We supply a large garden-machine manufacturer that wants a robotic lawn mower to sell under its own name: about 20,000 a year, for private lawns up to 1,000 m². They reopen the price with us every year, so cost matters a lot. This is the cheaper half of the market, but it can't come back broken. They'll also want a fresh look now and then, and I don't want to repeat the water tests each time.

It has to work with the boundary wire and dock they already sell. The mower drives onto the dock's plate nose first and meets two pins, 70 mm apart, with their undersides 114 mm above the plate, give or take half a millimetre. The dock gives 1.3 A at no more than 29.8 V. We need 70 minutes of mowing per charge and a strip at least 160 mm wide. The owner sets the cutting height by hand without tools, in clear steps, from 25 mm or lower to 50 mm or higher. It must climb a 30% slope on damp grass. Keep it within 620 x 460 x 300 mm for the carton, and under 12 kg so that anyone can carry it.

It lives outdoors all season, in sun, rain and wet clippings, so IP24. It should notice rain. It will run into trees and chairs from any side and has to notice, back off and not break anything. IEC 60335-2-107 applies: the blades stop when it's lifted, and there's a big stop control on top that still does its job if a wire breaks. Owners change blades themselves, and a dealer must be able to change the battery without opening the electronics.

The designer's answer:

**What the lawn and the dock fix**

I size the drive at the limits: 12 kg on a 30% slope, which is 16.7°. The slope pulls with 12 × 9.81 × sin 16.7° = 34 N, and soft turf adds about a tenth of the weight, 11 N. On two wheels of 100 mm radius that is 2.3 N·m each. For ruts I allow 5 N·m, or 50 N at each tyre. Two such wheels push with 100 N, about the mower's own weight, so grip will give out before torque does.

The dock's 29.8 V decides the pack. Seven lithium cells are full at 7 × 4.2 = 29.4 V, and eight would never fill. With 3 Ah the pack holds 25.2 × 3 = 76 Wh, and 1.3 A refills it in 2.3 hours at best, since the current tapers off at the end.

**Where the wheels and the cutter go**

Two driven wheels at the rear steer by speed difference, and the nose rests on casters. One caster in the middle would be cheaper. Its tyre sweeps 61 mm around its stem, and the blade shield has a radius of 101 mm around an axis 168 mm ahead of the axle. With 8 mm of clearance the stem would stand at x = 338 and the tyre would swing to 399, but the bumper's back is at 372. So there are two casters, at x = 301 and 107 mm to each side, and they clear the shield by 8 mm.

The wheel motors lie end to end across the rear, with the battery low down behind them and the main board above. I estimate that two thirds of the weight rests on the drive wheels.

**Cutting with little energy**

A rigid bar blade is simple, but it hits a root with its whole inertia. I use three small blades that swing on a disc. Each weighs 2.5 g and, at 3,200 rpm, pulls on its screw with 0.0025 × 0.072 × 335² = 20 N. Folded back, it gives way to a stone. They are 0.61 mm stainless 420, stamped, hardened and ground on both edges, so the disc can run either way. Pivots at radius 63.5 mm give a 180 mm cut. A 50 W brushless motor drives the disc directly with 50 / 335 = 0.15 N·m.

For the cutting height I could raise the chassis on its wheels, but that moves four wheels and the dock contacts. Moving only the cutter is less work. Its motor stands in a cup with a six-start thread of 45 mm lead, and a knob turns a sleeve with three teeth in that thread. 320° gives 40 mm. The cutter's 12 N needs 12 × 45 / 2π = 86 N·mm at the knob, plus friction. At 37 mm mean radius the thread rises at 11°, which is on the edge of self-locking, so a sprung ball holds each of the nine positions, 5 mm apart. Keys in a fixed drum stop the cup from turning.

**Keeping water out once**

Separate dry boxes for board, motors and battery would need many sealed cables. One PC-ABS tub with one cover needs a single perimeter joint: 1.37 m of sponge gasket, squeezed from 5.6 to 4 mm. At about 0.4 N/mm that is 550 N, or 39 N for each of 14 screws, and gussets stiffen the flange beside each screw. The other openings have their own seals: O-rings and lip seals at the axles, rubber caps over the caster towers, a bellows around the cup, an O-ring at the knob. The battery sits in a bay with a sealed hatch underneath, held by six screws, and its lead enters the tub through a slot in the bay's roof.

The visible skin is a separate ASA shell, which stands sun. A new look changes shell, surround and caps, and leaves the sealed tub alone. The stop button and the rear lid over the keys stay on the cover, so that part of the styling is tied to the chassis.

**Feeling a bump**

Motor current would be free as a sensor, but a 30% climb already loads the wheels like a push against a tree. A hinged front bumper feels only the front. So the whole shell floats on four coil-spring posts, 6 mm each way, and two magnets in it move over Hall sensors on the front board.

At 33 rpm the mower travels at 0.35 m/s and crosses the first 2.5 mm in 7 ms, too soon to brake. Two EPDM buffers then take over for 3.5 mm. They must absorb ½ × 10.4 × 0.35² = 0.6 J.

Lifting is simpler. Each caster stem drops 10 mm by its own weight and carries its magnet away from a sensor; a tilt sensor on the main board covers a lift by the tail, but it must ignore the 16.7° slope, and by then the drive wheels, 283 mm from the casters' tyres, are 81 mm up on the level, or 283 × sin 33.4° = 156 mm if the mower was climbing. Their axles are screwed fast to the tub and give a sensor nothing to feel, so they need a short, sealed drop with a magnet, as the casters have. How a driven axle drops with its gearmotor and stays sealed has to be worked out. The stop button works the same way: at rest its two magnets keep two lines low. A press, a lost magnet or a broken core lets a line rise, which cuts the motors' supply in hardware.

**The axle**

The gearmotor is bought: 42 mm, 20 W, 100:1, 3 N·m rated and 6 peak. Its own output shaft could carry the wheel, but the tyre's middle lies 43 mm outside the flange, and every kerb would reach the gears. Instead a stainless shaft runs in two 6001 bearings 12 mm apart, the outer one 23 mm inside the tyre's middle. With 39 N on the wheel the outer bearing sees 39 × 35 / 12 = 114 N, and a kerb that pushes sideways as hard at the ground adds 39 × 100 / 12 = 325 N. That is little against its static rating of about 2.4 kN. A collar and a circlip on the shaft clasp the two bearings, so no thrust enters the gearbox.

Flats carry the torque at both ends. On the rim they are 9 mm apart on a 12 mm shaft and 17 mm long. At 5 N·m the edge pressure is 6 × 5,000 / (17 × 7.9²) = 28 MPa, and 34 MPa at the motor's peak, so the rim is glass-filled PP, which breaks at about 80 MPa. Wear from reversing is to be tested; if the flats work loose, they must be longer. The moulded axle housing gets its bearing seats bored afterwards, because moulded seats would not line up well enough.

**Making 20,000 a year**

That volume pays for moulds, so nearly every shaped piece is injection moulded, with draft and walls near 3 mm. Tyres are moulded onto their rims and hubs, which saves assembly. The casters' stems and axles, the blade screws and the rain electrodes are cold headed, and contacts and blades are stamped. Motors, bearings, seals, cells, clips and screws are bought in common sizes, which leaves room in the price talks.

**Cables, assembly and service**

Each motor has one eight-core lead. The cutter's leaves through a window in the cup and a slot in the drum, and has slack for the 40 mm of travel. The cover's leads are long enough to plug in while it is held above the tub.

Assembly starts with bellows, cup and drum in the tub, then the axles, casters and boards. The cover closes on its gasket, the wheels go on, and the shell snaps onto four ball heads. Disc and battery go in last, from below. Blades come off with one 3 mm key. The charging leads pull off their tabs, and then the shell lifts away.

**Check against the brief**

- Size: met, 555 x 414 x 273 mm over bumper, hub caps and stop button, within 620 x 460 x 300.
- Mass: 10.4 kg by comparison with a similar mower, under 12; to be weighed.
- Cut: met, 180 mm wide for 160, 20 to 60 mm high for 25 to 50, in 5 mm steps.
- Slope: torque met, 2.3 N·m against 3 rated. Grip is to be tested: the drive wheels need 45 N from the 75 N that rests on them, a coefficient of about 0.6 on damp grass. There is no brake; gear friction and shorted windings must hold the mower. Shorted windings only slow it, so it must be tested standing there switched off; if it rolls, each wheel motor needs a brake.
- 70 minutes: to be tested. The average draw must stay under 3 / 1.17 = 2.6 A. With all three motors at rated load it is 4.5 A, and the pack is flat in 40 minutes. If mowing takes more than 2.6 A, the pack needs more capacity, and beyond 3.5 Ah cells a larger bay.
- 1,000 m²: to be tested. 0.35 m/s × 0.18 m over 70 minutes is about 260 m², and at best nearly seven cycles in 24 hours pass over each spot 1.8 times on average. In daylight only, it is about half that.
- Dock: voltage met, 29.4 V full under 29.8 V, and pin spacing too, 2 × 35 = 70 mm. With its crest at 114.8 mm the contact would be pressed down by only 0.3 to 1.3 mm, and 1 mm of wear on the caster tyres lowers it by 389 / 283 = 1.4 mm. So the crest stands at 117.2 mm, and the pins press it down by 2.7 to 3.7 mm. After that wear, 1.3 mm is left for a shell that sags on its springs. Upward there is less room: the tip ends at 112.7 mm, 0.8 mm under the lowest pin, and clippings under the casters use that up at 0.8 × 283 / 389 = 0.6 mm. The pin would then butt against the strip's end. The strip stands clear of the slot's rim and bends from its screw up: I estimate 10.2 N at 3.7 mm, or 6 × 10.2 × 17.8 / (14 × 0.51²) = 300 MPa, which hard phosphor bronze bears, as it yields at about 500 MPa. Docking is to be tested, with worn casters too, and with clippings under them; if a pin butts, the tip must reach lower.
- Boundary wire: to be tested. Coils on the front board are to pick it up, and the buyer must first tell us its signal.
- Bumps: the shell moves in every direction, but the hub caps stand 10 mm outside the skirts, so a post that touches only a wheel is not felt. Behind, the shell ends about 160 mm above the ground, so backing into anything lower is not felt either: missed in both places. The skirts must cover the wheels and clear the caps by more than the 6 mm of float. Beyond that the carton leaves 230 - 213 = 17 mm on each side; how the shell carries them there, stiff enough for a hit, has to be worked out. The tail must reach lower, which displaces the carrying grip; how low has to be worked out. The buffers' energy is to be tested, above all for an off-centre hit that loads one alone; if that one is squeezed home, both must be thicker.
- Rain sensing: two electrodes on top; threshold to be tested.
- A season outdoors: to be tested. The PP bumper and skirts and the PC lids need UV-stabilised grades.
- IP24 and IEC 60335-2-107, with lifting, a broken stop wire, stopping time and foot probe: to be tested. A lift by the tail: missed.
- Blade change: met, from below. Battery change: also from below, with the cover closed, but not yet met. While the hatch is off, the slot for the battery's lead is open to the tub. A grommet round the lead must close it; where the lead's slack and the battery's socket, which now stands in the slot, then go has to be worked out.
- New look without new water tests: to be tested for the shell, which also keeps rain off the cover; not met for stop button and rear lid. So tub and cover must pass their water test once without all three, and the next button and lid must use the same hinges, spring and magnet places.
- Cost: not costed; moulds, parts and assembly must be priced before release.

One trade-off remains. The blades end 117 mm inside the hub caps, which is good for feet but leaves an uncut border along walls.

The drop at the drive axles, the skirts over the wheels, the lower tail and the grommet are not in the model that follows. They and every test still open, the water test included, hold up its release.

design.py (build123d, millimetres) builds the pieces and their assembly, and ends with product, the parts list, where each made piece names the folder of its shop programs. Its other words: bodies: what moves as one, the first standing still; joins: how the copies of a body hold; joints: a tree, each at 0 in the pose drawn; holds_by: the pair that keeps a setting, or hand, or load; lifted: off the floor for this move; stops: copies that meet at the end of a range; couples: gears, screws, belts and cables; followers: pushed along until they touch; rolls: how it runs on the floor; springs: their two ends; cables: drawn only; order: each copy with the way it comes from, and how far; show: about six seconds of the product at work; along: threaded on before the wire is fixed; bends: pressed aside as the other moves; yearly: how many are made in a year; spec: the ratings, loads, sizes and flows of such a product; turn: leaves its place by turning; drives: what moves each axis; tools: tool points with their payload; unit: two parts of one bought reducer or screw. Part 1 of 3:

FILE: design.py
"""X forward, y left, z up; the origin lies on the ground under the rear axle."""

import math
from functools import cache

from build123d import *


# ---------------------------------------------------------------- sizes: the skin

WALL = 3
DRAFT = 0.7
GAP = 0.3  # between neighbouring mouldings

# The shell's character lines, each (x, y, z) from the middle of the tail round the left side to the middle of the nose.
# A single number puts the point that far between the lines below and above it: the crease fades out there.
SHELL_LINES = [
    # foot
    [(-159, 0, 30), (-154, 72, 30), (-139, 141, 30), (-119, 176, 30), (-75, 188, 30), (-20, 188, 30), (55, 188, 30), (110, 188, 30), (175, 188, 30), (245, 188, 30), (318, 188, 30), (356, 175, 30), (374, 147, 30), (384, 105, 30), (389, 68, 30), (395, 40, 30), (398, 0, 30)],
    # lower and upper edge of the tail's ledge and of the streak in the flank
    [(-153, 0, 190), (-148, 71, 190), (-133, 138, 191), (-114, 172, 194), (-71, 184, 205), 0.93, 0.88, 0.84, (168, 186.6, 145), (243, 187, 125), 0.71, 0.71, 0.71, 0.71, 0.71, 0.71, 0.71],
    [(-145, 0, 197), (-140, 70, 197), (-125, 134, 198), (-106, 167, 201), (-70, 181, 209), 0.95, 0.9, 0.86, (164, 184, 152), (243, 185, 133), 0.75, 0.75, 0.75, 0.75, 0.75, 0.75, 0.75],
    # shoulder
    [(-140, 0, 228), (-135, 69, 228), (-120, 132, 226), (-101, 164, 225), (-68, 179, 224), (-20, 181, 223), (53, 182, 219), (116, 183, 211), (183, 183, 197), (246, 184, 173), (310, 185, 143), (348, 172, 133), (364, 145, 132), (373, 103, 139), (381, 66, 146), (393, 38, 137), (396, 0, 137)],
    # top of the cheek
    [0.4, 0.4, 0.4, 0.4, 0.4, 0.4, 0.4, 0.42, (180, 167, 208), (242, 163, 192), (297, 158, 172), (327, 147, 159), (341, 127, 161), (350, 98, 168), (357, 68, 175), 0.6, 0.6],
    # foot of the step in the bonnet, and the crest of the nose
    [0.55, 0.55, 0.55, 0.55, 0.55, 0.55, 0.55, 0.52, (182, 141, 218), (236, 134, 208), 0.44, 0.4, 0.36, 0.33, 0.3, (337, 53, 204), (341, 0, 207)],
    # upper crease
    [(-121, 0, 249), (-117, 62, 248), (-106, 119, 245), (-90, 147, 242), (-61, 156, 241), (-20, 159, 239), (56, 161, 235), (124, 156, 228), (180, 136, 225), (233, 130, 214), 0.54, 0.5, 0.46, 0.43, 0.4, 0.15, 0.15],
    # rim, under the edge of the surround
    [(-90, 0, 259), (-87, 45, 258), (-79, 73, 255), (-70, 84, 253), (-54, 90, 252), (-15, 95, 251), (55, 99, 249), (116, 99, 247), (172, 98, 238), (210, 98, 231), (231, 98, 226), (239, 94, 226), (244, 87, 228), (248, 80, 229.5), (252, 73, 231), (257, 63, 233), (266, 0, 234)],
]
SHELL_CORNERS = (14, 15)  # the lines turn sharply at both edges of the raised nose
SHELL_CROWNS = (0, 0, 0, 0, 450, 450, 450)  # radius across each band; 0 is straight
SKIRT_Z = 48
ARCH = [(93, 20), (93.5, SKIRT_Z), (107.5, 76, 80), (106.5, 155, 50), (77, 189, 80), (47, 209, 8), (-49, 217, 20), (-114, 159), (-200, 159), (-200, 20)]
LEDGE = [(-120, 240), (114, 240), (218, 216), (290, 216)]  # the sunken deck under the surround
LEDGE_WINDOW, LEDGE_HOLE_D, BRIDGE_X = (-80, 111, -68, 68, 12), 118, 126  # room for the console and for the height knob
DRAIN_X, DRAIN_D = 120, 8  # left where the sprue is drilled out

SURROUND_WALL, SURROUND_LIP = 2.4, 6
SURROUND_LINES = [  # outer edge, crease and window
    [(-95, 0, 259), (-91, 48, 258), (-82, 79, 255), (-71, 92, 253), (-56, 97, 252), (20, 105, 250), (103, 115, 245), (112, 106, 248), (172, 105, 238), (234, 104, 225), (244, 98, 224), (261, 67, 231), (271, 0, 233)],
    [(-89, 0, 260), (-86, 45, 259), (-79, 70, 258), (-70, 78, 257), (-56, 80, 257), (20, 82, 257), (101, 85, 255), (114, 85, 255), (172, 82, 248), (228, 75, 238), (243, 71, 235), (257, 57, 236), (264, 0, 237)],
    [(-80, 0, 261), (-78, 42, 260), (-74, 62, 259), (-68, 69, 258), (-56, 71, 258), (20, 71, 258), (100, 73, 257), (116, 74, 258), (172, 70, 255), (226, 60, 245), (242, 54, 241), (252, 41, 240), (256, 0, 241)],
]
SURROUND_CORNERS = (6, 7)
SURROUND_SCREWS = [(-45, 82), (98, 92), (230, 78)]
PLATE = [(345.5, 0), (344, 24), (340.5, 45, 2), (389.5, 31, 2), (391.5, 0)]
PLATE_SUNK, PLATE_PROUD = 1, 0.6

SKIRT_Y, SKIRT_TOP, SKIRT_JOINT = 197, 94, 328
SKIRT_SIDE = [(96, SKIRT_Z), (136, 91, 6), (SKIRT_JOINT - GAP, SKIRT_TOP), (SKIRT_JOINT - GAP, SKIRT_Z)]
SKIRT_STEP = [(104, 40), (147, 70), (186, 70), (190, 57), (208, 57), (221, 70), (255, 70), (259, 57), (275, 57), (287, 70), (316, 70), (326, 40)]  # the face is set back under this line
SKIRT_SCREWS = [(160, 81), (235, 81), (306, 81)]
PAD_IN, PAD_OUT, SKIRT_IN = 183.6, 187.1, 188.1  # the flats on the shell that these screws clamp, and the edge of the skirt's return

BUMPER_PLAN = [(300, 0, 0), (300, SKIRT_Y + 1.5, 0), (SKIRT_JOINT, SKIRT_Y - 0.2, 0), (354, 187, 0), (370, 170, 0), (380, 150, 0), (388, 128, 0), (393, 107, 0), (397.5, 80, 0), (400.5, 40, 0), (401, 0, 0)]
BUMPER_PROFILE = [(0, 40), (1, 97), (3, 131), (16, 148)]  # how far the face lies back at each height
BUMPER_NOSE, HORN_ROOT = 404, 377
HORN = [[(91, 60), (89, 88), (64, 145, 3), (42, 146), (36, 136.5)], [(79, 60), (77, 88), (61, 143, 3), (43.5, 144), (37.5, 135.5)]]  # at its root and at the nose
SLOT = [[(11, 101.5), (58, 102.5, 4), (67, 112, 4), (59, 129.5, 4), (11, 129.5)], [(23, 108), (46, 108, 2), (51, 114, 2), (47, 124, 2), (23, 124)]]  # mouth and throat
SLOT_BACK = 373
NOTCH = [(91, 30), (67, 83, 2)]
GRILLE_PLATE_X, GRILLE_PLATE_Z, GRILLE_BACK = 392, 66, 372
RIB_PITCH, RIB_W, RIB_COUNT = 27.5, 4, 5
RIB = [(GRILLE_PLATE_X - 1, 84), (398, 84), (398, 44.5, 13), (GRILLE_BACK, 44), (GRILLE_BACK, 53.5), (GRILLE_PLATE_X - 1, 54, 3)]
BUMPER_DIMPLE = [(60, 80), (108, 80, 4), (128, 62, 4), (123, 54), (60, 54)]
BUMPER_SEAM = [(153, 45), (121, 93)]
BUMPER_SCREWS = [(100, 66, 376.8, 381.9), (126, 78, 370, 375.9)]  # y, z and the two flats on the shell

LID_WALL, CROWN_R = 2.2, 750
FRONT_LID_EDGE = [(100, 0, 259), (100, 72.6, 259), (135, 72.2, 259), (172, 69, 256), (225.7, 59, 246), (241.5, 53, 242), (251, 40.4, 241), (255, 0, 242)]
FRONT_LID_BEVEL = [(100, 0, 267), (100, 66, 267), (135, 64, 266), (172, 55, 264), (208, 43, 260), (217, 37, 259), (221, 28, 259), (223, 0, 259)]
FRONT_LID_CROWN, FRONT_LID_BACK = [(90, 263), (135, 263.5), (180, 261), (230, 252.5), (270, 242)], 135
FINGER_D = 26
CONSOLE_EDGE = [(-64, 0, 262), (-63, 40, 262), (-61, 57, 262), (-53, 63, 262), (0, 63, 261), (56, 62, 260), (77, 56, 258), (85, 42, 257), (87, 20, 257), (88, 0, 257)]
CONSOLE_BEVEL = [(-58, 0, 270), (-57, 36, 270), (-55, 45, 269), (-49, 48, 269), (0, 44, 269), (40, 38, 269), (51, 34, 269), (54, 27, 269), (55, 14, 269), (56, 0, 269)]
CONSOLE_CROWN, CONSOLE_FOOT, CONSOLE_JOINT = [(-80, 267), (-20, 267.5), (40, 266.5), (110, 263.5)], 252, -20
STOP_PAD, STOP_TOP, STOP_CROWN_R = [((-60, -31, -43, 43, 4), 263), ((-55.5, -36.5, -34, 34, 3), 274)], 273, 500
STOP_NOTCH, STOP_NOTCH_Z = (-34, 0, -18, 18, 2), 260  # a finger gets under the rear lid here

WHEEL_R, WHEEL_Y, TYRE_W, TREAD_R, CAP_R = 100, 200, 40, 89, 79.6
LUGS, LUG_ROOT, LUG_TIP, LUG_W, LUG_TURN = 24, 5.6, 3.2, 18.5, 7
CAP_WALL, CAP_SKIRT = 2.2, 13.4
CAP_FACE = [(0, 7), (19, 7), (29, -4.5), (31, -2.5), (38, -2.5), (61, -10), (76, 0), (CAP_R - 0.2, 0)]
CAP_BLOCKS, CAP_TURN = 5, 46
CAP_BLOCK = [([(31, -14, 9), (73, -23), (73, 23), (31, 14, 9)], -13), ([(34, -8, 6), (74, -13), (74, 13), (34, 8, 6)], 2)]
CAP_BLOCK_TOP = [(20, 1.6), (52, 0.8), (74.5, -2.6)]

CASTER_X, CASTER_Y, CASTER_R, CASTER_W, TRAIL = 301, 107, 42.5, 38, 18

# ---------------------------------------------------------------- sizes: what the skin hides

# Tapping screws: diameter, length, pilot and clearance hole
SMALL, LONG, LARGE = (2.9, 9.5, 2.3, 3.3), (2.9, 13, 2.3, 3.3), (3.9, 13, 3.1, 4.4)
PIN_D, SEAT_LAND, SEAT_GRIP, GLUE_GAP = 3, 2.9, 0.04, 0.12
PIN_PRESSED, PIN_RUNNING = PIN_D - 0.02, PIN_D + 0.2

# Tub, cover and battery bay
TUB_WALL, TUB_DRAFT = 3.6, 1
TUB_PLAN, TUB_CORNERS = (-115, 342, -128, 128), (30, 47, 47, 30)
SUMP_Z, FLOOR_Z, FLANGE_Z, JOINT_Z, STEP_X = 62, 104, 142, 146, 54
FLOOR_TOP = FLOOR_Z + TUB_WALL
FLANGE_W, GASKET_AT, GASKET_W, GASKET_H, GROOVE_W = 16, 1.6, 6, 5.6, 6.4
GUSSET_T, GUSSET_APART, GUSSET_H = 2, 16, 12  # they tie the flanges to the walls at each screw
COVER_SCREWS = [(-126.5, 72), (-62, 139.5), (58, 139.5), (140, 139.5), (222, 139.5), (294, 139.5), (353.5, 62)]
GUARD_Y, GUARD_X, GUARD_Z, OUTER_WALL_X = 118, 234, 48, 70
GRIP_X, GRIP_Y, GRIP_Z = -148, 56, 118
BAY, BAY_TOP = (-100, -30, -68, 68, 1.5), 93
PACK_CELLS, CELL_D, CELL_L = 7, 18.4, 65
HATCH_RIM, HATCH_SCREW_AT, SEAL_T, SEAL_SEAT = 13.6, 9.3, 2.5, 1.7
HATCH = (BAY[0] - HATCH_RIM, BAY[1] + HATCH_RIM, BAY[2] - HATCH_RIM, BAY[3] + HATCH_RIM, 10)
HATCH_SCREWS = [(BAY[0] - HATCH_SCREW_AT, 42), (BAY[1] + HATCH_SCREW_AT, 42), ((BAY[0] + BAY[1]) / 2, BAY[3] + HATCH_SCREW_AT)]
PAD_T, PAD_SEAT, PACK_SOCKET = 6, 4, (-45, 0, 99)
COVER_TOP = [(-130, 167), (-64, 167), (-46, 192), (200, 192), (250, 156), (360, 156)]
TOWER, TOWER_Z = (-72, 104, -57, 57, 10), 237
DOME_D, DOME_Z = 104, 227
GLAND_AT, VENT_AT, SWITCH_AT = (272, 0), (60, 90), (63, 0)
KEYPAD, KEYPAD_T = (-13, 51, -36, 36, 4), 0.18
KEYS, KEY_HOLE, DISPLAY_WINDOW = [(x, y) for x in (0, 14) for y in (-24, 0, 24)], 12, (27, 43, -21.5, 21.5, 1.5)
ELECTRODES = [(97, 7)]

# Boards: outline, underside and screws
BOARD_T = 1.6
MAIN_BOARD, MAIN_Z, MAIN_SCREWS = (-70, 80, -75, 75, 3), 125, [(-60, 60), (71, 60)]
FRONT_BOARD, FRONT_Z, FRONT_SCREWS = (290, 326, -91, 91, 3), 140, [(320, 24), (320, 72)]
DISPLAY_BOARD, DISPLAY_Z, DISPLAY_SCREWS = (-62, 50, -46, 46, 3), 225.7, [(-22, 40), (44, 40)]
MAIN_SOCKETS = {"battery": (-61, 0), "switch": (-61, 28), "charge": (-61, -46), "right motor": (10, -67), "left motor": (10, 67), "cutter": (72, 26), "front": (72, -32), "display": (-32, -67)}
FRONT_SOCKET, DISPLAY_SOCKET, RAIN_SOCKET = (297, -18), (-38, -28), (28, -38)

# Wheel drive, along the axle from the middle of the mower
GEAR_RATIO, MOTOR_D, MOTOR_L, GEARBOX_L, GEAR_FLANGE_D, GEAR_PCD = 100, 42, 56, 48, 54, 46
COLLAR_Y, COLLAR_D, COLLAR_PCD, HOUSING_T, HOUSING_END = 137, 63, 69, 4, 169
WHEEL_BEARING, WHEEL_BEARING_Y, WHEEL_SEAL, WHEEL_SEAL_Y = (12, 28, 8), (141, 153), (12, 28, 5), 163.5  # 6001
SHAFT_GROOVE, SHAFT_GROOVE_Y, SHAFT_COLLAR_Y = (11.5, 1.1), WHEEL_BEARING_Y[1] + WHEEL_BEARING[2], COLLAR_Y + 1  # for DIN 471 12; ring and collar hold the shaft between its bearings
SHAFT_START, SPIGOT_D, SPIGOT_AF, SHAFT_COLLAR_D, SHAFT_AF, HUB_Y, NUT_Y, THREAD_END, SHAFT_END = 124, 10, 8, 15, 9, 172, 189, 190.2, 202
SPIGOT_FLATS = SPIGOT_AF - 0.08  # milled under the size of the gearbox's socket, so that every shaft slides in
RIM_R, RIM_WEB, RIM_RIBS, RIM_KEYS, BEAD_Z, BEAD = 82.6, -17, 10, 12, -11, 0.7
HOOKS, HOOK_W, HOOK_T, HOOK_SLIT, HOOK_TURN = 5, 10, 1.5, 1.6, 36
RIM_EDGE, RIM_RIDGE = -2.5, (2.6, 2.6)  # the ridge round the middle of the rim, high and wide, which the tyre is moulded over

# Casters
STEM_D, STEM_FOOT, STEM_TOP, DROP = 10, 88, 141, 10
BUSH_D, BUSH_FLANGE, BUSH_BARB, BUSH_SLIT, CASTER_TOWER_D, CASTER_TOWER_Z = 14, 2, 0.5, 9, 20, 124
BUSH_L = CASTER_TOWER_Z - FLOOR_Z + BUSH_FLANGE
LIFT_MAGNET, MAGNET_SUNK = (8, 4), 2
CLIP_Z = CASTER_TOWER_Z + BUSH_FLANGE + DROP
FORK_GAP, FORK_WALL, FORK_TOP, FORK_NOSE = 20.1, 4, FLOOR_Z - BUSH_FLANGE, (14, STEM_FOOT + 1.5)
CASTER_BEARING, CASTER_HUB_R, AXLE_HEAD, AXLE_CLIP = (8, 22, 7), 36.5, 24.5, 24.6  # 608
STEM_GROOVE, AXLE_GROOVE = (8, 1.05), (7, 0.95)  # for DIN 6799 8 and 7

# Cutter, drawn at the middle of its heights
CUTTER_X, CUT_D, CUT_Z, LIFT = 168, 180, 40, 20
BLADES, BLADE_L, BLADE_W, BLADE_T, BLADE_HEEL, BLADE_HOLE, BLADE_BEVEL = 3, 35, 18, 0.61, 9, 6.2, 20
PIVOT_R = round(math.sqrt(CUT_D ** 2 - BLADE_W ** 2) / 2 - (BLADE_L - BLADE_HEEL), 1)
DISC_R, DISC_Z, HUB_Z, HUB_TOP, HUB_D, HUB_PILOT, HUB_PCD, CUTTER_SHAFT = 74, 41, 52, 59.5, 32, 14, 22, 8
HUB_FOOT, BORE_CHAMFER, CUTTER_SEAL, CUTTER_THREAD, CUTTER_TIP = HUB_Z - 3, 0.3, (10, 16, 4), 6, 39
HUB_KEY, KEYSEAT, KEYWAY = (2, 8), 1.2, 1  # DIN 6885 A 2 x 2 x 8, and its depth in shaft and hub
BLADE_SCREW, BLADE_SOCKET = (5.5, 3, 2.9, DISC_Z - CUT_Z, 10), (3, 2)  # head radius and height, shoulder radius and height, length of the M4
BLADE_INSERT = (6.3, 8.2, 7.9, 1.1)  # across and long, and its flange
SHIELD = [(52, 66.5, 10), (93, 56, 8), (101, CUT_Z - 3.5)]  # its rim stays below the blades at every height
CUP_R, CUP_Z, CUP_FLOOR, CUP_TOP, CUP_KEY = 36, 66.5, 70, 199, 4
CUTTER_D, CUTTER_L, CUTTER_PCD, LEAD_Z, LEAD_X = 52, 60, 36, 136, -20
LEAD_WINDOW = (16, 13)  # wide and high in cup and drum, for an 8-way Micro-Fit plug, 12.9 by 11 over its latch
THREAD_LEAD, THREAD_STARTS, THREAD_H, THREAD_FROM, TOOTH_Z, TOOTH_ARC = 45, 6, 2.6, 143, 171, 54
TOOTH_ANGLES = (90, 210, 330)
KNOB_TURN, NOTCHES = 360 * LIFT / THREAD_LEAD, 9
GUIDE_R = CUP_R + THREAD_H + 0.25
DRUM_FOOT, DRUM_Z, DRUM_TOP, DRUM_FLANGE_R, DRUM_SCREW_R, FLOOR_HOLE_R = 98.5, FLOOR_TOP + 1.5, 162, 76, 70.5, 59
DRUM_SCREWS = 8  # they hold floor and flange on the bellows' bead all round
SLEEVE_R, SLEEVE_TOP, SPINDLE_D, SPINDLE_AF, SPINDLE_TOP = 42.4, 223.6, 20, 16, 242
KNOB_D, KNOB_Z, KNOB_TOP, DETENT_R, BALL_D, BALL_Z = 66, 231, 249, 23, 5, 236.5
DETENT_SPRING = (4.6, 0.6, 7.5)
LIMITER, MOTOR_WASHER = (4.5, 6, CUP_FLOOR - CUP_Z + WALL), (4.3, 9, 0.8)  # a steel sleeve through shield and cup takes each motor screw's load
SCREW_RING, SCREW_RING_SEAT = (6, 1.5), (9.6, 1.2)  # the O-ring round each sleeve
BELLOWS_R, BELLOWS_WALL, FOLDS = (46, 56), 1.2, 3
CUFF_TOP, CUFF_T, CUFF_SQUEEZE, CLAMP_BAND = CUP_Z + 9, 1.5, 0.3, (7, 0.6)

# The shell's four posts (x, y, foot), the two buffers that take a bump, and the two magnets that tell of it
FLOAT, FREE_FLOAT = 6, 2.5  # in all, and until the rubber is met
POSTS = [(-90, 110, COVER_TOP[0][1]), (272, 92, COVER_TOP[-1][1])]
POST_SPRING, POST_BALL_Z, POST_BALL_D, SOCKET_Z, SOCKET_D, BOOT_R = (14, 2, 26), 38, 11, 34, 15.4, 9
POST_SPIGOT, SOCKET_THROAT = POST_SPRING[0] - 2 * POST_SPRING[1] + 0.3, 9.6  # the spring's end coils are wound onto the spigots, and bite into them
TAIL_STOP_X, TAIL_STOP_Y = (-38, -26), 63.1  # ribs on the console's tower, which end the float of the tail
BUMP_MAGNETS, BUMP_MAGNET, BUMP_TUBE_D, BUMP_Z = [(303, 44)], (10, 4), 13.4, 158
BUFFERS, BUFFER_D, BUFFER_T, BUFFER_Z, BUFFER_PEG = [(320, 95)], 32, 6, 161, 14  # EPDM of 60 Shore A: the two take 0.6 J in their 3.5 mm
BUFFER_CUP_D = BUFFER_D + 2 * FREE_FLOAT

# Hinges (x, z)
FRONT_HINGE, REAR_HINGE, STOP_HINGE = (143, 248), (77, 247.4), (2, 254)
FRONT_LUG_Y, CONSOLE_LUG_Y, LUG_T, PIN_L = 66, 32, 3.6, 10
FRONT_CATCH, REAR_CATCH, CATCH_GAP, SMALL_MAGNET = (233, 0, 241), (-12, 50, 250.5), 2, (6, 3)  # a pair of magnets keeps each lid shut
FRONT_OPEN, REAR_OPEN, STOP_TRAVEL, LID_REST_Z, LID_STOP_Z = 88, 80, 8, 236, 240
STOP_SPRING_X, STOP_SPRING, STOP_MAGNET, STOP_MAGNET_Z = -45, (10, 0.9, 25), (35, 42), TOWER_Z + 1
STOP_ARM_T, STOP_ARM_Z, STOP_HEEL, STOP_TOE_D, STOP_TOE_TOP = 3, 260, (-54, -48), 9, 248
STOP_LUG_Y = STOP_MAGNET[1] - (STOP_ARM_T + LUG_T) / 2 - 0.15

# Charging contacts
CONTACT_Y, CONTACT_SCREW_Z, CONTACT_W, CONTACT_T, CONTACT_BEND_Z, CONTACT_TONGUE, CONTACT_ANGLE = 35, 93, 14, 0.51, 112, 16.5, 70
CONTACT_FOOT, CONTACT_R, CONTACT_TIP, CONTACT_RAMP, CONTACT_GAP = 6, 2, 6, 60, 1.2  # the gap to the slot's rim lets the strip bend from its screw up
CONTACT_TAB = (4.8, 8)  # a flat tab to DIN 46244, 4.8 x 0.5

# ---------------------------------------------------------------- drawing aids

SIDES = (1, -1)
UP = Vector(0, 0, 1)


def lean(height, draft=DRAFT):
    return abs(height) * math.tan(math.radians(draft))


def polar(radius, angle):
    return radius * math.cos(math.radians(angle)), radius * math.sin(math.radians(angle))


def paired(places):
    """Each (x, y, ...) on the left and on the right."""
    return [(x, side * y, *rest) for x, y, *rest in places for side in SIDES]


def both_sides(half):
    """A symmetric outline from the half whose first coordinate is positive."""
    return [*half, *[(-u, *rest) for u, *rest in reversed(half) if u]]


def across(half):
    """A symmetric plan from its left half."""
    return [*half, *[(x, -y, *rest) for x, y, *rest in reversed(half) if y]]


def outline(points, axis="z", at=0):
    """A closed wire square to an axis, through (u, v) or (u, v, corner radius): x, y for z; x, z for y; y, z for x."""
    put = {"z": lambda p: Vector(p[0], p[1], at), "y": lambda p: Vector(p[0], at, p[1]), "x": lambda p: Vector(at, p[0], p[1])}[axis]
    turns = []
    for before, here, after in zip(points[-1:] + points[:-1], points, points[1:] + points[:1]):
        corner = put(here)
        if len(here) < 3 or not here[2]:
            turns.append([corner])
            continue
        a, b = (put(before) - corner).normalized(), (put(after) - corner).normalized()
        half = math.radians(a.get_angle(b)) / 2
        reach = here[2] / math.tan(half)
        turns.append([corner + a * reach, corner + (a + b).normalized() * (here[2] / math.sin(half) - here[2]), corner + b * reach])
    edges = []
    for turn, following in zip(turns, turns[1:] + turns[:1]):
        if len(turn) == 3:
            edges.append(Edge.make_three_point_arc(*turn))
        edges.append(Edge.make_line(turn[-1], following[0]))
    return Wire(edges)


def grown(points, by):
    """The outline moved outward; rounded corners keep their centres."""
    ring = list(zip(points[-1:] + points[:-1], points, points[1:] + points[:1]))
    way = math.copysign(1, sum(p[0] * q[1] - p[1] * q[0] for _, p, q in ring))
    out = []
    for before, here, after in ring:
        a, b = (Vector(*here[:2]) - Vector(*before[:2])).normalized(), (Vector(*after[:2]) - Vector(*here[:2])).normalized()
        shift = (a + b).cross(UP) * (way * by / (1 + a.dot(b)))
        radius = [max(here[2] + by * way * math.copysign(1, a.cross(b).Z), 0.3)] if len(here) > 2 and here[2] else []
        out.append((here[0] + shift.X, here[1] + shift.Y, *radius))
    return out


def oblong(x0, x1, y0, y1, radius=0):
    return [(x0, y0, radius), (x1, y0, radius), (x1, y1, radius), (x0, y1, radius)]


def prism(points, start, end, axis="z", draft=0):
    """The outline drawn along an axis; with draft it narrows from start to end."""
    if draft:
        return blend([(points, start), (grown(points, -lean(end - start, draft)), end)], axis)
    way = {"x": Vector(1, 0, 0), "y": Vector(0, 1, 0), "z": UP}[axis]
    return Solid.extrude(Face(outline(points, axis, start)), way * (end - start))


def blend(sections, axis="z"):
    """Straight from outline to outline: [(points, place on the axis), ...]."""
    return Solid.make_loft([outline(points, axis, at) for points, at in sections], ruled=True)


def peg(d, start, end, at=(0, 0), axis="z", draft=0):
    """A round pin or hole, d across at start; with draft it narrows toward end."""
    way = math.copysign(1, end - start)
    origin, heading = {"z": ((at[0], at[1], start), (0, 0, way)), "y": ((at[0], start, at[1]), (0, way, 0)), "x": ((start, at[0], at[1]), (way, 0, 0))}[axis]
    plane, length = Plane(origin, z_dir=heading), abs(end - start)
    return Solid.make_cone(d / 2, d / 2 - lean(length, draft), length, plane) if draft else Solid.make_cylinder(d / 2, length, plane)


def turned(profile, at=(0, 0)):
    """A body of revolution about an upright axis, from (radius, z) or (radius, z, corner radius)."""
    return Solid.revolve(Face(outline(profile, "y")), 360, Axis.Z).moved(Location((*at, 0)))


def radial(d, start, end, z, angle):
    """A round pin or hole that points outward from the upright axis."""
    return peg(d, start, end, (0, z), "x").rotate(Axis.Z, angle)


def sector(first, last, start, end, draft=0, reach=70):
    """A wedge about the upright axis, between two angles."""
    return prism([(0, 0), polar(reach, first), polar(reach * 1.2, (first + last) / 2), polar(reach, last)], start, end, draft=draft)


def seat(r, floor, mouth, draft=0.6):
    """The half section of a moulded seat, from its floor: a straight land, draft, and a lead-in."""
    way = math.copysign(1, mouth - floor)
    open_r = r + lean(abs(mouth - floor) - SEAT_LAND - 0.5, draft)
    return [(r, floor), (r, floor + way * SEAT_LAND), (open_r, mouth - way * 0.5), (open_r + 0.5, mouth)]


def magnet_boss(at, mouth, root):
    """A hollow boss with a seat for a small magnet in its mouth."""
    (d, deep), way = SMALL_MAGNET, math.copysign(1, root - mouth)
    return peg(d + 3.4, mouth, root, at, draft=-DRAFT) - peg(d + GLUE_GAP, mouth, mouth + way * deep, at) - peg(d - 1, mouth, root, at, draft=0.5)


def circle_of(pcd, count, start=0):
    return [polar(pcd / 2, start + 360 * k / count) for k in range(count)]


def round_about(shape, count, start=0):
    return [shape.rotate(Axis.Z, start + 360 * k / count) for k in range(count)]


def and_mirrored(*shapes):
    return [*shapes, *[shape.mirror(Plane.XZ) for shape in shapes]]


def curves(points, corners):
    """Smooth curves through the points of a half line, broken at the corners; they never overshoot, and meet the middle plane squarely."""
    ends, edges = [0, *corners, len(points) - 1], []
    for first, last in zip(ends, ends[1:]):
        run = points[first:last + 1]
        chords = [b - a for a, b in zip(run, run[1:])]
        ways = [chords[0]]
        for a, b in zip(chords, chords[1:]):
            way = Vector(*(2 * p * q / (p + q) if p * q > 0 else 0 for p, q in zip(a.normalized(), b.normalized())))
            ways.append(way.normalized() * (2 * a.length * b.length / (a.length + b.length)))
        ways.append(chords[-1])
        ways = [Vector(0, way.Y, 0) if abs(point.Y) < 1e-6 else way for point, way in zip(run, ways)]
        edges.append(Edge.make_spline(run, ways, parameters=list(range(len(run))), scale=False))
    return edges


def along(line, k):
    """The direction of a half line at its point k."""
    if k in (0, len(line) - 1):
        return Vector(0, -1 if k else 1, 0)
    return ((line[k] - line[k - 1]).normalized() + (line[k + 1] - line[k]).normalized()).normalized()


def bowed(low, high, k, part, radius):
    """The point that far across the band between two lines, on an arc of that radius."""
    span = high[k] - low[k]
    out = span.cross(along(low, k) + along(high, k)).normalized()
    return low[k] + span * part + out * (span.length ** 2 * part * (1 - part) / (2 * radius) if radius else 0)


def sculpted(lines, corners=(), crowns=(), ring=False):
    """A symmetric solid skinned from line to line. A ring closes on its first line; otherwise the first and last lines are flat, and are capped."""
    rails, faces = [curves(line, corners) for line in lines], []
    for i in range(len(lines) - (not ring)):
        j, radius = (i + 1) % len(lines), crowns[i] if i < len(crowns) else 0
        if radius:
            middle = curves([bowed(lines[i], lines[j], k, 0.5, radius) for k in range(len(lines[i]))], corners)
            faces += Shell.make_loft([Wire(rail) for rail in (rails[i], middle, rails[j])]).faces()
        else:
            faces += [Face.make_surface_from_curves(a, b) for a, b in zip(rails[i], rails[j])]
    caps = [] if ring else [Face(Wire(and_mirrored(*rail))) for rail in (rails[0], rails[-1])]
    return Solid(Shell(and_mirrored(*faces) + caps)).fix()


def moved_in(line, by=0, dz=0, z=None):
    """A half line moved inward in plan, and up by dz or to the height z."""
    line = [Vector(p) for p in line]
    flat = [Vector(p.X, p.Y) for p in line]
    return [q + along(flat, k).cross(UP) * by + UP * (p.Z + dz if z is None else z) for k, (p, q) in enumerate(zip(line, flat))]


def upright(line, corners, by, bottom, top, draft=0):
    """The plan of a half line, moved inward, as a column; with draft it narrows downward."""
    return sculpted([moved_in(line, by + lean(top - bottom, draft), z=bottom), moved_in(line, by, z=top)], corners)


# ---------------------------------------------------------------- the floating shell


@cache
def shell_lines():
    """SHELL_LINES with the faded points worked out."""
    shoulder = [Vector(p) for p in SHELL_LINES[3]]
    lines = [[Vector(p) if isinstance(p, tuple) else None for p in line] for line in SHELL_LINES]
    for k in range(len(shoulder)):
        given = [i for i, line in enumerate(SHELL_LINES) if isinstance(line[k], tuple)]
        for low, high in zip(given, given[1:]):
            span = lines[high][k] - lines[low][k]
            out = span.cross(along(shoulder, k)).normalized()
            for i in range(low + 1, high):
                part, radius = SHELL_LINES[i][k], SHELL_CROWNS[i]
                lines[i][k] = lines[low][k] + span * part + out * (span.length ** 2 * part * (1 - part) / (2 * radius) if radius else 0)
    return lines


@cache
def skin(depth=0):
    """The shell's outer body, or the body that lies depth inside it."""
    lines, sunk = shell_lines(), []
    for i, line in enumerate(lines):
        below, above = lines[max(i - 1, 0)], lines[min(i + 1, len(lines) - 1)]
        sunk.append([p - (above[k] - below[k]).cross(along(line, k)).normalized() * depth for k, p in enumerate(line)])
    sunk[0] = moved_in(lines[0], depth, -depth)
    return sculpted([*sunk, moved_in(sunk[-1], z=280 + depth)], SHELL_CORNERS, SHELL_CROWNS)


def under_ledge(depth=0):
    return prism([(x, z - depth) for x, z in LEDGE] + [(LEDGE[-1][0], 190), (LEDGE[0][0], 190)], -150, 150, "y")


@cache
def deck_pocket(depth=0):
    """The recess that takes the surround, or the room that lies depth outside it."""
    return upright(SURROUND_LINES[0], SURROUND_CORNERS, -GAP - 1.2 - depth, 200, 300, DRAFT) - under_ledge(depth)


def ledge_z(x):
    return LEDGE[0][1] if x < LEDGE[1][0] else LEDGE[-1][1]


def front_opening():
    """The opening in the nose that the middle of the bumper fills."""
    return prism(grown(both_sides([(HORN[0][0][0] + 2, 20), *HORN[0][1:]]), GAP), 340, 420, "x")


def screw_pads():
    """Flats on both faces of the wall, for the screws of the skirts and the bumper."""
    pads = [prism(oblong(x - 4, x + 4, z - 4, z + 4, 1), PAD_IN + 2.5, PAD_OUT, "y") for x, z in SKIRT_SCREWS]
    pads += [prism([(PAD_IN, z - 4), (PAD_IN + 2.5, z - 4), (PAD_IN + 2, z + 90), (PAD_IN - 0.8, z + 90)], x - 4, x + 4, "x") & skin(1.5) for x, z in SKIRT_SCREWS]
    for y, z, inner, outer in BUMPER_SCREWS:
        pads += [prism(oblong(y - 3, y + 3, z - 3, z + 3), inner + 3.2, outer, "x", 2), prism([(inner, z - 4), (inner + 4, z - 4), (inner + 3, z + 40), (inner, z + 40)], y - 3.4, y + 3.4, "y") & skin(1.5)]
    return and_mirrored(*pads)


def screw_holes():
    return and_mirrored(*[peg(SMALL[3], PAD_IN - 3, PAD_OUT + 2, at, "y") + peg(7, PAD_OUT, PAD_OUT + 3, at, "y") for at in SKIRT_SCREWS], *[peg(SMALL[3], inner - 3, outer + 2, (y, z), "x") for y, z, inner, outer in BUMPER_SCREWS])


def hanging_tube(at, outside, bore, mouth):
    """A tube that hangs from the inside of the shell."""
    return (peg(outside, mouth, 275, at, draft=-0.6) - peg(bore, mouth, 275, at, draft=0.6)) & skin(1.5)


def gussets(at):
    """Four ribs that steady a magnet's tube."""
    foot = BUMP_Z + 12
    rib = prism([(5.6, foot), (7, foot), (24, foot + 28), (24, 240), (5.6, 240)], -2, 2, "y") & prism(oblong(0, 30, -0.65, 0.65), foot, 240, draft=-0.55)
    return [part.moved(Location((*at, 0))) & skin(1.2) for part in round_about(rib, 4)]


def magnet_tube(at):
    """It touches nothing as the shell floats; the magnet is glued against a shoulder in its mouth."""
    d, deep = BUMP_MAGNET
    return hanging_tube(at, BUMP_TUBE_D, d - 1, BUMP_Z) - peg(d + GLUE_GAP, BUMP_Z, BUMP_Z + deep, at)


def buffer_cup(at):
    """A short, wide cup over a buffer, with three struts that lead a bump straight in from the wall of the nose."""
    r = BUFFER_CUP_D / 2
    cup = turned([(r + 0.4, BUMP_Z), (r + 1.8, BUMP_Z), (r + 2.5, BUMP_Z + 67), (r - 0.7, BUMP_Z + 67), (r, BUMP_Z + 0.4)], at)
    strut = prism(oblong(r + 0.8, r + 50, -0.7, 0.7), BUMP_Z + 1, BUMP_Z + 60, draft=-0.55)
    return [cup & skin(1.5), *[strut.rotate(Axis.Z, turn).moved(Location((*at, 0))) & skin(1.2) for turn in (-30, 10, 55)]]


@cache
def shell_moulding():
    with BuildPart() as shell:
        add(skin() - deck_pocket())
        add(skin(WALL) - deck_pocket(WALL), mode=Mode.SUBTRACT)
        add([prism(ARCH, -250, 250, "y"), prism(oblong(0, 450, -250, 250), 0, SKIRT_Z + 1), front_opening()], mode=Mode.SUBTRACT)
        add(prism(grown(across(PLATE), GAP), 130, 220) - skin(PLATE_SUNK), mode=Mode.SUBTRACT)
        add([prism(oblong(*LEDGE_WINDOW), 220, 260), peg(LEDGE_HOLE_D, 200, 260, (CUTTER_X, 0)) & prism(oblong(BRIDGE_X, 300, -90, 90), 200, 260)], mode=Mode.SUBTRACT)
        # the front lid's hinge lugs, its two rests, the stops that it opens against, and its catch
        lug = hinge_lug(FRONT_HINGE, FRONT_LUG_Y + LUG_T + 0.1, 229, PIN_RUNNING)
        rest = prism(oblong(240, 243.4, 24, 36), 210, LID_REST_Z, draft=DRAFT)
        stop = prism(oblong(121, 133, 56, 59), 230, LID_STOP_Z, draft=DRAFT)
        add(and_mirrored(*[rib - under_ledge(1.5) for rib in (lug, rest, stop)]))
        add(magnet_boss(FRONT_CATCH[:2], FRONT_CATCH[2], LEDGE[-1][1] - 1))
        lip = TAIL_STOP_Y + FLOAT + 1.3
        add(and_mirrored(wall((TAIL_STOP_X[0] - 10, lip), (TAIL_STOP_X[1] + 10, lip), 2.4, LEDGE[0][1] - 1, LEDGE[0][1] - 12)))
        add(screw_pads())
        add(and_mirrored(*[hanging_tube(post[:2], SOCKET_D + 4, SOCKET_D, post[2] + SOCKET_Z) for post in POSTS], *[magnet_tube(at) for at in BUMP_MAGNETS]))
        add(and_mirrored(*[rib for at in BUMP_MAGNETS for rib in gussets(at)]))
        add(and_mirrored(*[part for at in BUFFERS for part in buffer_cup(at)]))
        add(screw_holes() + [peg(SMALL[3], 205, 245, at) for at in paired(SURROUND_SCREWS)], mode=Mode.SUBTRACT)
    return shell.part


@cache
def make_shell():
    with BuildPart() as shell:
        add(shell_moulding())
        add(peg(DRAIN_D, 225, 250, (DRAIN_X, 0)), mode=Mode.SUBTRACT)
    return shell.part


@cache
def make_nose_plate():
    with BuildPart() as plate:
        add(prism(across(PLATE), 130, 220))
        add(skin(-PLATE_PROUD), mode=Mode.INTERSECT)
        add(skin(PLATE_SUNK - 0.15), mode=Mode.SUBTRACT)
    return plate.part


@cache
def under_surround():
    """All that lies under the middle of the surround's wall."""
    edge, crease, window = SURROUND_LINES
    half = -SURROUND_WALL / 2 - 0.3
    return sculpted([moved_in(edge, -4, z=190), moved_in(edge, -4, half), moved_in(edge, 0.6, half), moved_in(crease, 0, half), moved_in(window, -1, half), moved_in(window, -1, z=280)], SURROUND_CORNERS)


@cache
def make_surround():
    edge, crease, window = SURROUND_LINES
    section = [moved_in(edge, 0, -SURROUND_WALL), moved_in(edge, 0.2, -0.6), moved_in(edge, 1.2, 0.4), moved_in(crease), moved_in(window),
               moved_in(window, -0.2, -SURROUND_LIP), moved_in(window, -1.8, -SURROUND_LIP), moved_in(window, -2.2, -SURROUND_WALL), moved_in(crease, 0, -SURROUND_WALL)]
    with BuildPart() as surround:
        add(sculpted(section, SURROUND_CORNERS, ring=True))
        bosses = [peg(5.8, ledge_z(at[0]), 270, at, draft=-DRAFT) - peg(SMALL[2], 200, 270, at) for at in SURROUND_SCREWS]
        add(and_mirrored(*[part & under_surround() for part in bosses]))
    return surround.part


def skirt_slab(depth):
    """All that lies further than depth inside the skirt's leaning face."""
    return prism([(150, 40), (SKIRT_Y - depth, 40), (SKIRT_Y - depth - 1, 100), (150, 100)], 0, 400, "x")


def skirt_hollow():
    tail, knee = SKIRT_SIDE[:2]
    return prism([(tail[0] + 4, 20), (tail[0] + 4, SKIRT_Z), (knee[0] + 1.3, knee[1] - WALL, 3), (400, SKIRT_TOP - 2), (400, 20)], PAD_OUT - 1, SKIRT_Y, "y", 1)


@cache
def make_left_skirt():
    """A panel with a return along its top and tail, and three bosses."""
    with BuildPart() as skirt:
        add(prism(SKIRT_SIDE, SKIRT_IN, SKIRT_Y + 1, "y", 1) & skirt_slab(0))
        add(skirt_hollow() & skirt_slab(WALL), mode=Mode.SUBTRACT)
        add(prism(SKIRT_STEP, SKIRT_Y, SKIRT_Y - 1.6, "y", 55), mode=Mode.SUBTRACT)
        add([peg(6.2, SKIRT_Y - 2, PAD_OUT, at, "y", 1) for at in SKIRT_SCREWS])
        add([peg(SMALL[2], PAD_OUT, SKIRT_Y - 2.8, at, "y") for at in SKIRT_SCREWS], mode=Mode.SUBTRACT)
    return skirt.part


@cache
def make_right_skirt():
    with BuildPart() as skirt:
        add(mirror(make_left_skirt(), Plane.XZ, mode=Mode.PRIVATE))
    return skirt.part


@cache
def bumper_body(depth=0):
    """All that lies further than depth behind the bumper's face."""
    shifts = [(1, -1), (1, 0), (1, -0.3), (1.3, 0.1)]
    return sculpted([moved_in(BUMPER_PLAN, back + depth * a, z=z + depth * b) for (back, z), (a, b) in zip(BUMPER_PROFILE, shifts)], (1,))


def bumper_band(depth=0):
    """The bumper's lower band seen from the side; its top falls toward the nose."""
    fall = 5 / (BUMPER_NOSE - SKIRT_JOINT)
    if depth:
        return prism([(290, 30), (BUMPER_NOSE, 30), (BUMPER_NOSE, SKIRT_TOP - 5 - depth), (290, SKIRT_TOP + fall * (SKIRT_JOINT - 290) - depth)], -220, 220, "y")
    return prism([(SKIRT_JOINT, SKIRT_Z), (BUMPER_NOSE, SKIRT_Z + 1), (BUMPER_NOSE, SKIRT_TOP - 5), (SKIRT_JOINT, SKIRT_TOP)], -220, 220, "y")


def horn(depth=0):
    """The raised middle of the bumper, round the charging slots."""
    root, nose = [grown(both_sides(half), -depth) for half in HORN]
    return blend([(root, HORN_ROOT - depth), (nose, BUMPER_NOSE)], "x")


def shell_room(gap):
    """What the shell's wall takes out of the bumper's band."""
    return (skin(-gap) & bumper_band()) - prism(oblong(HORN_ROOT, 420, -82, 82), 0, 200)


def grille_notch(by=0):
    """The notch under the slots."""
    return prism(grown(both_sides(NOTCH), by), BUMPER_NOSE, HORN_ROOT, "x", 1)


def charging_slots(by=0):
    return and_mirrored(blend([(grown(SLOT[0], by), BUMPER_NOSE - 4), (grown(SLOT[1], by), SLOT_BACK)], "x"))


def grille_ribs():
    places = [(k - RIB_COUNT // 2) * RIB_PITCH for k in range(RIB_COUNT)]
    return [prism(RIB, y - RIB_W, y + RIB_W, "y") & prism(oblong(y - RIB_W / 2, y + RIB_W / 2, 30, 100), GRILLE_BACK, BUMPER_NOSE, "x", DRAFT) for y in places]


@cache
def make_bumper():
    face, middle, back = bumper_body(), bumper_body(1.5), bumper_body(WALL)
    bosses = [(y, z, outer) for y, z, _, outer in BUMPER_SCREWS] + [(CONTACT_Y, CONTACT_SCREW_Z, SLOT_BACK - CONTACT_GAP)]
    with BuildPart() as bumper:
        add([face & bumper_band(), face & horn()])
        add(shell_room(GAP), mode=Mode.SUBTRACT)
        add([back & bumper_band(WALL), back & horn(WALL)], mode=Mode.SUBTRACT)
        add(middle & prism(grown(both_sides(NOTCH), WALL - 0.6), HORN_ROOT + 4, BUMPER_NOSE, "x", -1) & bumper_band())
        add([middle & funnel for funnel in charging_slots(2.4)])
        add([grille_notch(), *charging_slots()], mode=Mode.SUBTRACT)
        add(prism(oblong(-12, 12, SLOT[0][0][1] + 0.5, SLOT[0][-1][1] - 0.5), 380, BUMPER_NOSE, "x") - bumper_body(1), mode=Mode.SUBTRACT)
        add(prism(grown(both_sides([(75, GRILLE_PLATE_Z), NOTCH[1][:2]]), 0.6), GRILLE_PLATE_X - WALL, GRILLE_PLATE_X, "x"))
        add(grille_ribs())
        (ya, za), (yb, zb) = BUMPER_SEAM
        seam = prism([(ya, za), (ya + 1.2, za), (yb + 1.2, zb), (yb, zb)], 360, BUMPER_NOSE, "x") - bumper_body(0.4)
        add(and_mirrored((prism(BUMPER_DIMPLE, 380, BUMPER_NOSE, "x") - bumper_body(1)) - grille_notch(WALL + 3), seam), mode=Mode.SUBTRACT)
        add(and_mirrored(*[(peg(6, x, BUMPER_NOSE, (y, z), "x", -DRAFT) - peg(SMALL[2], x, BUMPER_NOSE, (y, z), "x")) & middle for y, z, x in bosses]))
    return bumper.part


@cache
def make_contact():
    """A strip on the bumper's boss, clear of the slot's rim; the dock's pin rides up the turned-down tip and presses the tongue down. The origin is under the screw."""
    rise, t = CONTACT_BEND_Z - CONTACT_SCREW_Z, CONTACT_T
    with BuildPart() as contact:
        with BuildSketch(Plane.XZ):
            with BuildLine():
                foot = Line((-t / 2, -CONTACT_FOOT), (-t / 2, rise - 3))
                bend = JernArc(foot @ 1, foot % 1, CONTACT_R + t / 2, -CONTACT_ANGLE)
                tongue = PolarLine(bend @ 1, CONTACT_TONGUE, direction=bend % 1)
                crest = JernArc(tongue @ 1, tongue % 1, CONTACT_R + t / 2, -CONTACT_RAMP)
                PolarLine(crest @ 1, CONTACT_TIP, direction=crest % 1)
            trace(line_width=t)
        extrude(amount=CONTACT_W / 2, both=True)
        add(prism(oblong(-t, 0, -CONTACT_TAB[0] / 2, CONTACT_TAB[0] / 2), -CONTACT_FOOT, -CONTACT_FOOT - CONTACT_TAB[1]))
        add(peg(SMALL[3], -1, 1, axis="x"), mode=Mode.SUBTRACT)
    return contact.part


# ---------------------------------------------------------------- lids and stop button


def crown(rows, drop=0, radius=CROWN_R):
    """All that lies under a lid's top face: rows of (x, z) along the middle, arched across."""
    half, sections = 100, []
    for x, z in rows:
        a, b = (Vector(x, side * half, z - drop - half ** 2 / (2 * radius)) for side in SIDES)
        low = [Vector(x, side * half, 200) for side in SIDES]
        sections.append(Wire([Edge.make_three_point_arc(a, (x, 0, z - drop), b), Edge.make_line(b, low[1]), Edge.make_line(low[1], low[0]), Edge.make_line(low[0], a)]))
    return Solid.make_loft(sections)


def lid_body(edge, bevel, rows, foot, depth, corners=()):
    """A lid's outer body, or what lies depth inside it: a drafted skirt, a bevel and a crowned top."""
    lines = [moved_in(edge, depth - 0.4, z=foot - depth), moved_in(edge, depth, -0.7 * depth), moved_in(bevel, 0.3 * depth, -depth), moved_in(bevel, 0.3 * depth, z=285)]
    return sculpted(lines, corners) & crown(rows, depth)


@cache
def front_lid_body(depth=0):
    return lid_body(FRONT_LID_EDGE, FRONT_LID_BEVEL, FRONT_LID_CROWN, 225, depth, (1,))


@cache
def console_body(depth=0):
    return lid_body(CONSOLE_EDGE, CONSOLE_BEVEL, CONSOLE_CROWN, CONSOLE_FOOT, depth)


def console_joint(way):
    """All that lies beyond the gap between stop button and rear lid, ahead or behind; both faces lean back."""
    return prism(oblong(*sorted((CONSOLE_JOINT - way * 0.7, CONSOLE_JOINT + way * 150)), -90, 90), 240, 295, draft=-way * DRAFT)


def stop_pad(depth=0):
    return blend([(grown(oblong(*plan), -depth), z - depth) for plan, z in STOP_PAD]) & crown([(-80, STOP_TOP), (0, STOP_TOP)], depth, STOP_CROWN_R)


def stop_notch(by=0):
    return prism(grown(oblong(*STOP_NOTCH), by), STOP_NOTCH_Z - by, 280, draft=-2)


def under_front_lid():
    rim = [(x, z - 4) for x, _, z in FRONT_LID_EDGE[2:6]]
    return prism([(80, 210), (80, 290), (FRONT_LID_BACK, 290), *rim, (270, rim[-1][1] - 3), (270, 210)], -100, 100, "y")


def hinge_lug(hinge, y, root, bore):
    """A lug from the height root to round the hinge, drafted both ways, with its pin hole."""
    x, z = hinge
    way = math.copysign(1, root - z)
    side = [(x - 5.5, root), (x - 4.5, z - 4.5 * way, 4), (x + 4.5, z - 4.5 * way, 4), (x + 5.5, root)]
    lug = prism(side, y - 3, y + 3, "y") & prism(oblong(x - 20, x + 20, y - LUG_T / 2, y + LUG_T / 2), root, z - 12 * way, draft=0.6)
    return lug - peg(bore, y - 4, y + 4, hinge, "y")


@cache
def make_front_lid():
    with BuildPart() as lid:
        add(front_lid_body())
        add([front_lid_body(LID_WALL), under_front_lid(), peg(FINGER_D, 270, 230, (FRONT_LID_EDGE[-1][0] + 1, 0))], mode=Mode.SUBTRACT)
        feet = prism(oblong(240.6, 242.8, 26, 34), LID_REST_Z, 260, draft=-DRAFT)
        add(and_mirrored(*[part & front_lid_body(1) for part in (hinge_lug(FRONT_HINGE, FRONT_LUG_Y, 266, PIN_PRESSED), feet)]))
        add(magnet_boss(FRONT_CATCH[:2], FRONT_CATCH[2] + CATCH_GAP, 260) & front_lid_body(1))
    return lid.part


@cache
def make_rear_lid():
    with BuildPart() as lid:
        add(console_body())
        add([console_body(LID_WALL), console_joint(-1)], mode=Mode.SUBTRACT)
        lug = hinge_lug(REAR_HINGE, CONSOLE_LUG_Y + LUG_T + 0.1, 268, PIN_RUNNING)
        foot = prism(oblong(-2, 6, 51, 53), TOWER_Z, 268, draft=-0.6)
        room = lid_body(CONSOLE_EDGE, CONSOLE_BEVEL, CONSOLE_CROWN, 230, 1)
        add([*and_mirrored(lug & room, foot & room), magnet_boss(REAR_CATCH[:2], REAR_CATCH[2] + CATCH_GAP, 270) & room])
    return lid.part


def stop_arm_back():
    """The upper edge of the button's arms, from under the edge of the rear lid to the toes."""
    return [(CONSOLE_JOINT + 2, STOP_ARM_Z), (STOP_HINGE[0] + 5, STOP_ARM_Z - 1), (STOP_MAGNET[0] - STOP_TOE_D / 2 - 1, STOP_TOE_TOP)]

def stop_arm():
    """From the heel, which lands on the cover when the button is pressed, past the hinge to the toe, which rests on the cover and holds a magnet."""
    (x, z), (toe, y), (back, front), turn = STOP_HINGE, STOP_MAGNET, STOP_HEEL, math.radians(STOP_TRAVEL)
    landing = lambda u: (u, z - (z - TOWER_Z - (x - u) * math.sin(turn)) / math.cos(turn))
    roof = 265
    side = [(back - 0.4, roof), (CONSOLE_JOINT + 1, roof), *stop_arm_back(), (toe - 3.4, STOP_TOE_TOP), (toe - 3.5, TOWER_Z + 1), (x, z - 6), (front + 5, z - 1), landing(front), landing(back)]
    arm = prism(side, y - 3, y + 3, "y") & prism(oblong(-80, 80, y - STOP_ARM_T / 2, y + STOP_ARM_T / 2), STOP_ARM_Z, 200, draft=0.6).fuse(prism(oblong(-80, 80, y - STOP_ARM_T / 2, y + STOP_ARM_T / 2), STOP_ARM_Z, 280, draft=-0.6))
    arm -= console_joint(1) & prism(oblong(-80, 80, 0, 80), STOP_ARM_Z, 290)
    arm += peg(STOP_TOE_D, TOWER_Z, STOP_TOE_TOP, STOP_MAGNET, draft=-1)
    r = (SMALL_MAGNET[0] + GLUE_GAP) / 2
    return arm.cut(peg(PIN_RUNNING, y - 4, y + 4, STOP_HINGE, "y"), turned([(0, STOP_MAGNET_Z), *seat(r, STOP_MAGNET_Z, STOP_TOE_TOP, 1), (0, STOP_TOE_TOP)], STOP_MAGNET))


@cache
def make_stop_button():
    """A rocker on two long arms under the rear lid, so that a slanting push trips it too; a press lifts the magnets in its toes away from their sensors."""
    roof, seat_z = STOP_TOP - 1, TOWER_Z + STOP_SPRING[2]
    with BuildPart() as button:
        add([console_body(), stop_pad()])
        add(console_body(LID_WALL), mode=Mode.SUBTRACT)
        add(stop_pad(LID_WALL), mode=Mode.SUBTRACT)
        add([stop_notch(LID_WALL) & console_body(1), stop_notch(LID_WALL) & stop_pad(1)])
        add([stop_notch(), console_joint(1)], mode=Mode.SUBTRACT)
        add(and_mirrored(stop_arm()))
        add(peg(STOP_SPRING[0] + 0.6, seat_z, roof, (STOP_SPRING_X, 0), draft=-DRAFT) + peg(STOP_SPRING[0] - 2.2, seat_z, seat_z - 3, (STOP_SPRING_X, 0), draft=2))
        add(peg(5, seat_z - 3, roof - 1.2, (STOP_SPRING_X, 0), draft=DRAFT), mode=Mode.SUBTRACT)
    return button.part


# ---------------------------------------------------------------- the shell's posts (z = 0 is the foot)


def coil(outside, wire, length):
    with BuildPart() as spring:
        with BuildSketch():
            Circle(outside / 2)
            Circle(outside / 2 - wire, mode=Mode.SUBTRACT)
        extrude(amount=length)
    return spring.part


def make_post_spring():
    return coil(*POST_SPRING)


def make_stop_spring():
    return coil(*STOP_SPRING)


def make_detent_spring():
    return coil(*DETENT_SPRING)


def revolved(profile):
    """A piece of revolution from its half section."""
    with BuildPart() as piece:
        with BuildSketch(Plane.XZ):
            add(Face(outline(profile)))
        revolve(axis=Axis.Z)
    return piece.part


@cache
def make_post_head():
    top, spigot = POST_SPRING[2], POST_SPIGOT / 2
    with BuildPart() as head:
        add(revolved([(0, top - 6), (spigot - 0.7, top - 6), (spigot - 0.03, top - 5), (spigot + 0.03, top), (8.5, top), (8.5, top + 2), (4.2, top + 2.4), (4, POST_BALL_Z), (0, POST_BALL_Z)]))
        with Locations((0, 0, POST_BALL_Z)):
            Sphere(POST_BALL_D / 2)
        add(peg(5, top - 6, POST_BALL_Z + 2.5, draft=1), mode=Mode.SUBTRACT)
    return head.part


@cache
def make_post_socket():
    """A rubber cup, 5% larger than its tube, that snaps over the ball; its flange carries the shell."""
    r = SOCKET_D / 2
    with BuildPart() as socket:
        add(revolved([(6.5, SOCKET_Z - 2), (r + 2, SOCKET_Z - 2), (r + 2, SOCKET_Z), (r + 0.4, SOCKET_Z), (r + 0.35, SOCKET_Z + 7), (r - 3.5, SOCKET_Z + 12), (0, SOCKET_Z + 12), (0, POST_BALL_Z), (SOCKET_THROAT / 2, POST_BALL_Z), (SOCKET_THROAT / 2, SOCKET_Z + 0.6)]))
        with Locations((0, 0, POST_BALL_Z)):
            Sphere(POST_BALL_D / 2, mode=Mode.SUBTRACT)
    return socket.part


@cache
def make_post_boot():
    """A rubber sleeve over the spring, stretched over the cover's collar; its lip lies on the head's flange."""
    top = POST_SPRING[2] + 2
    return revolved([(BOOT_R - 0.4, 0.2), (BOOT_R + 1.6, 0.2), (BOOT_R + 1, top + 1.6, 1.2), (5.5, top + 1.6), (5.5, top + 0.2), (8.45, top), (8.45, top - 2)])


def buffer_bore():
    return BUFFER_PEG - 0.7


def make_bump_buffer():
    """A thick rubber ring, stretched by 5% over its peg."""
    return ring(buffer_bore(), BUFFER_D, BUFFER_T)


# ---------------------------------------------------------------- drive wheels (z is the axle, outward; z = 0 is the tyre's outer face)


def lug(start, end):
    """A lug that tapers from the middle of the tread toward one side."""
    section = [(TREAD_R - 2, -LUG_ROOT / 2 - 0.2), (WHEEL_R, -LUG_TIP / 2, 0.8), (WHEEL_R, LUG_TIP / 2, 0.8), (TREAD_R - 2, LUG_ROOT / 2 + 0.2)]
    return prism(section, start, end, draft=DRAFT)


@cache
def rim_seat():
    """The rim as a full disc: its ridge keeps the tyre from walking off either way, and its keys drive it."""
    (high, wide), middle, r = RIM_RIDGE, -TYRE_W / 2, RIM_R + 0.2
    disc = turned([(0, RIM_EDGE), (RIM_R, RIM_EDGE), (r, middle + wide / 2), (r + high, middle + wide / 2), (r + high, middle - wide / 2), (r, middle - wide / 2), (RIM_R - 0.05, -TYRE_W), (0, -TYRE_W)])
    return disc.fuse(*round_about(prism(oblong(RIM_R - 1, RIM_R + 2.2, -1.3, 1.3), middle, -6, draft=0.6), RIM_KEYS))


@cache
def make_tyre():
    """Moulded over the rim, to which it bonds."""
    with BuildPart() as tyre:
        add(revolved([(CAP_R + 0.8, 0), (TREAD_R - 0.3, 0), (TREAD_R, -TYRE_W / 2), (TREAD_R - 0.3, -TYRE_W), (CAP_R + 0.8, -TYRE_W)]))
        add(round_about(lug(-LUG_W, 0), LUGS) + round_about(lug(LUG_W - TYRE_W, -TYRE_W), LUGS, 180 / LUGS))
        add(rim_seat(), mode=Mode.SUBTRACT)
    return tyre.part


def flatted(d, flats, start, end):
    return peg(d, start, end) & prism(oblong(-d, d, -flats / 2, flats / 2), start, end)


def hook_pockets():
    """Cored from behind, through the web; each ends in a ledge for one of the cap's hooks."""
    return round_about(prism(oblong(CAP_R - 3, CAP_R + BEAD + 0.8, -HOOK_W / 2 - 0.9, HOOK_W / 2 + 0.9), -TYRE_W - 4, BEAD_Z + 1, draft=0.6), HOOKS, HOOK_TURN)
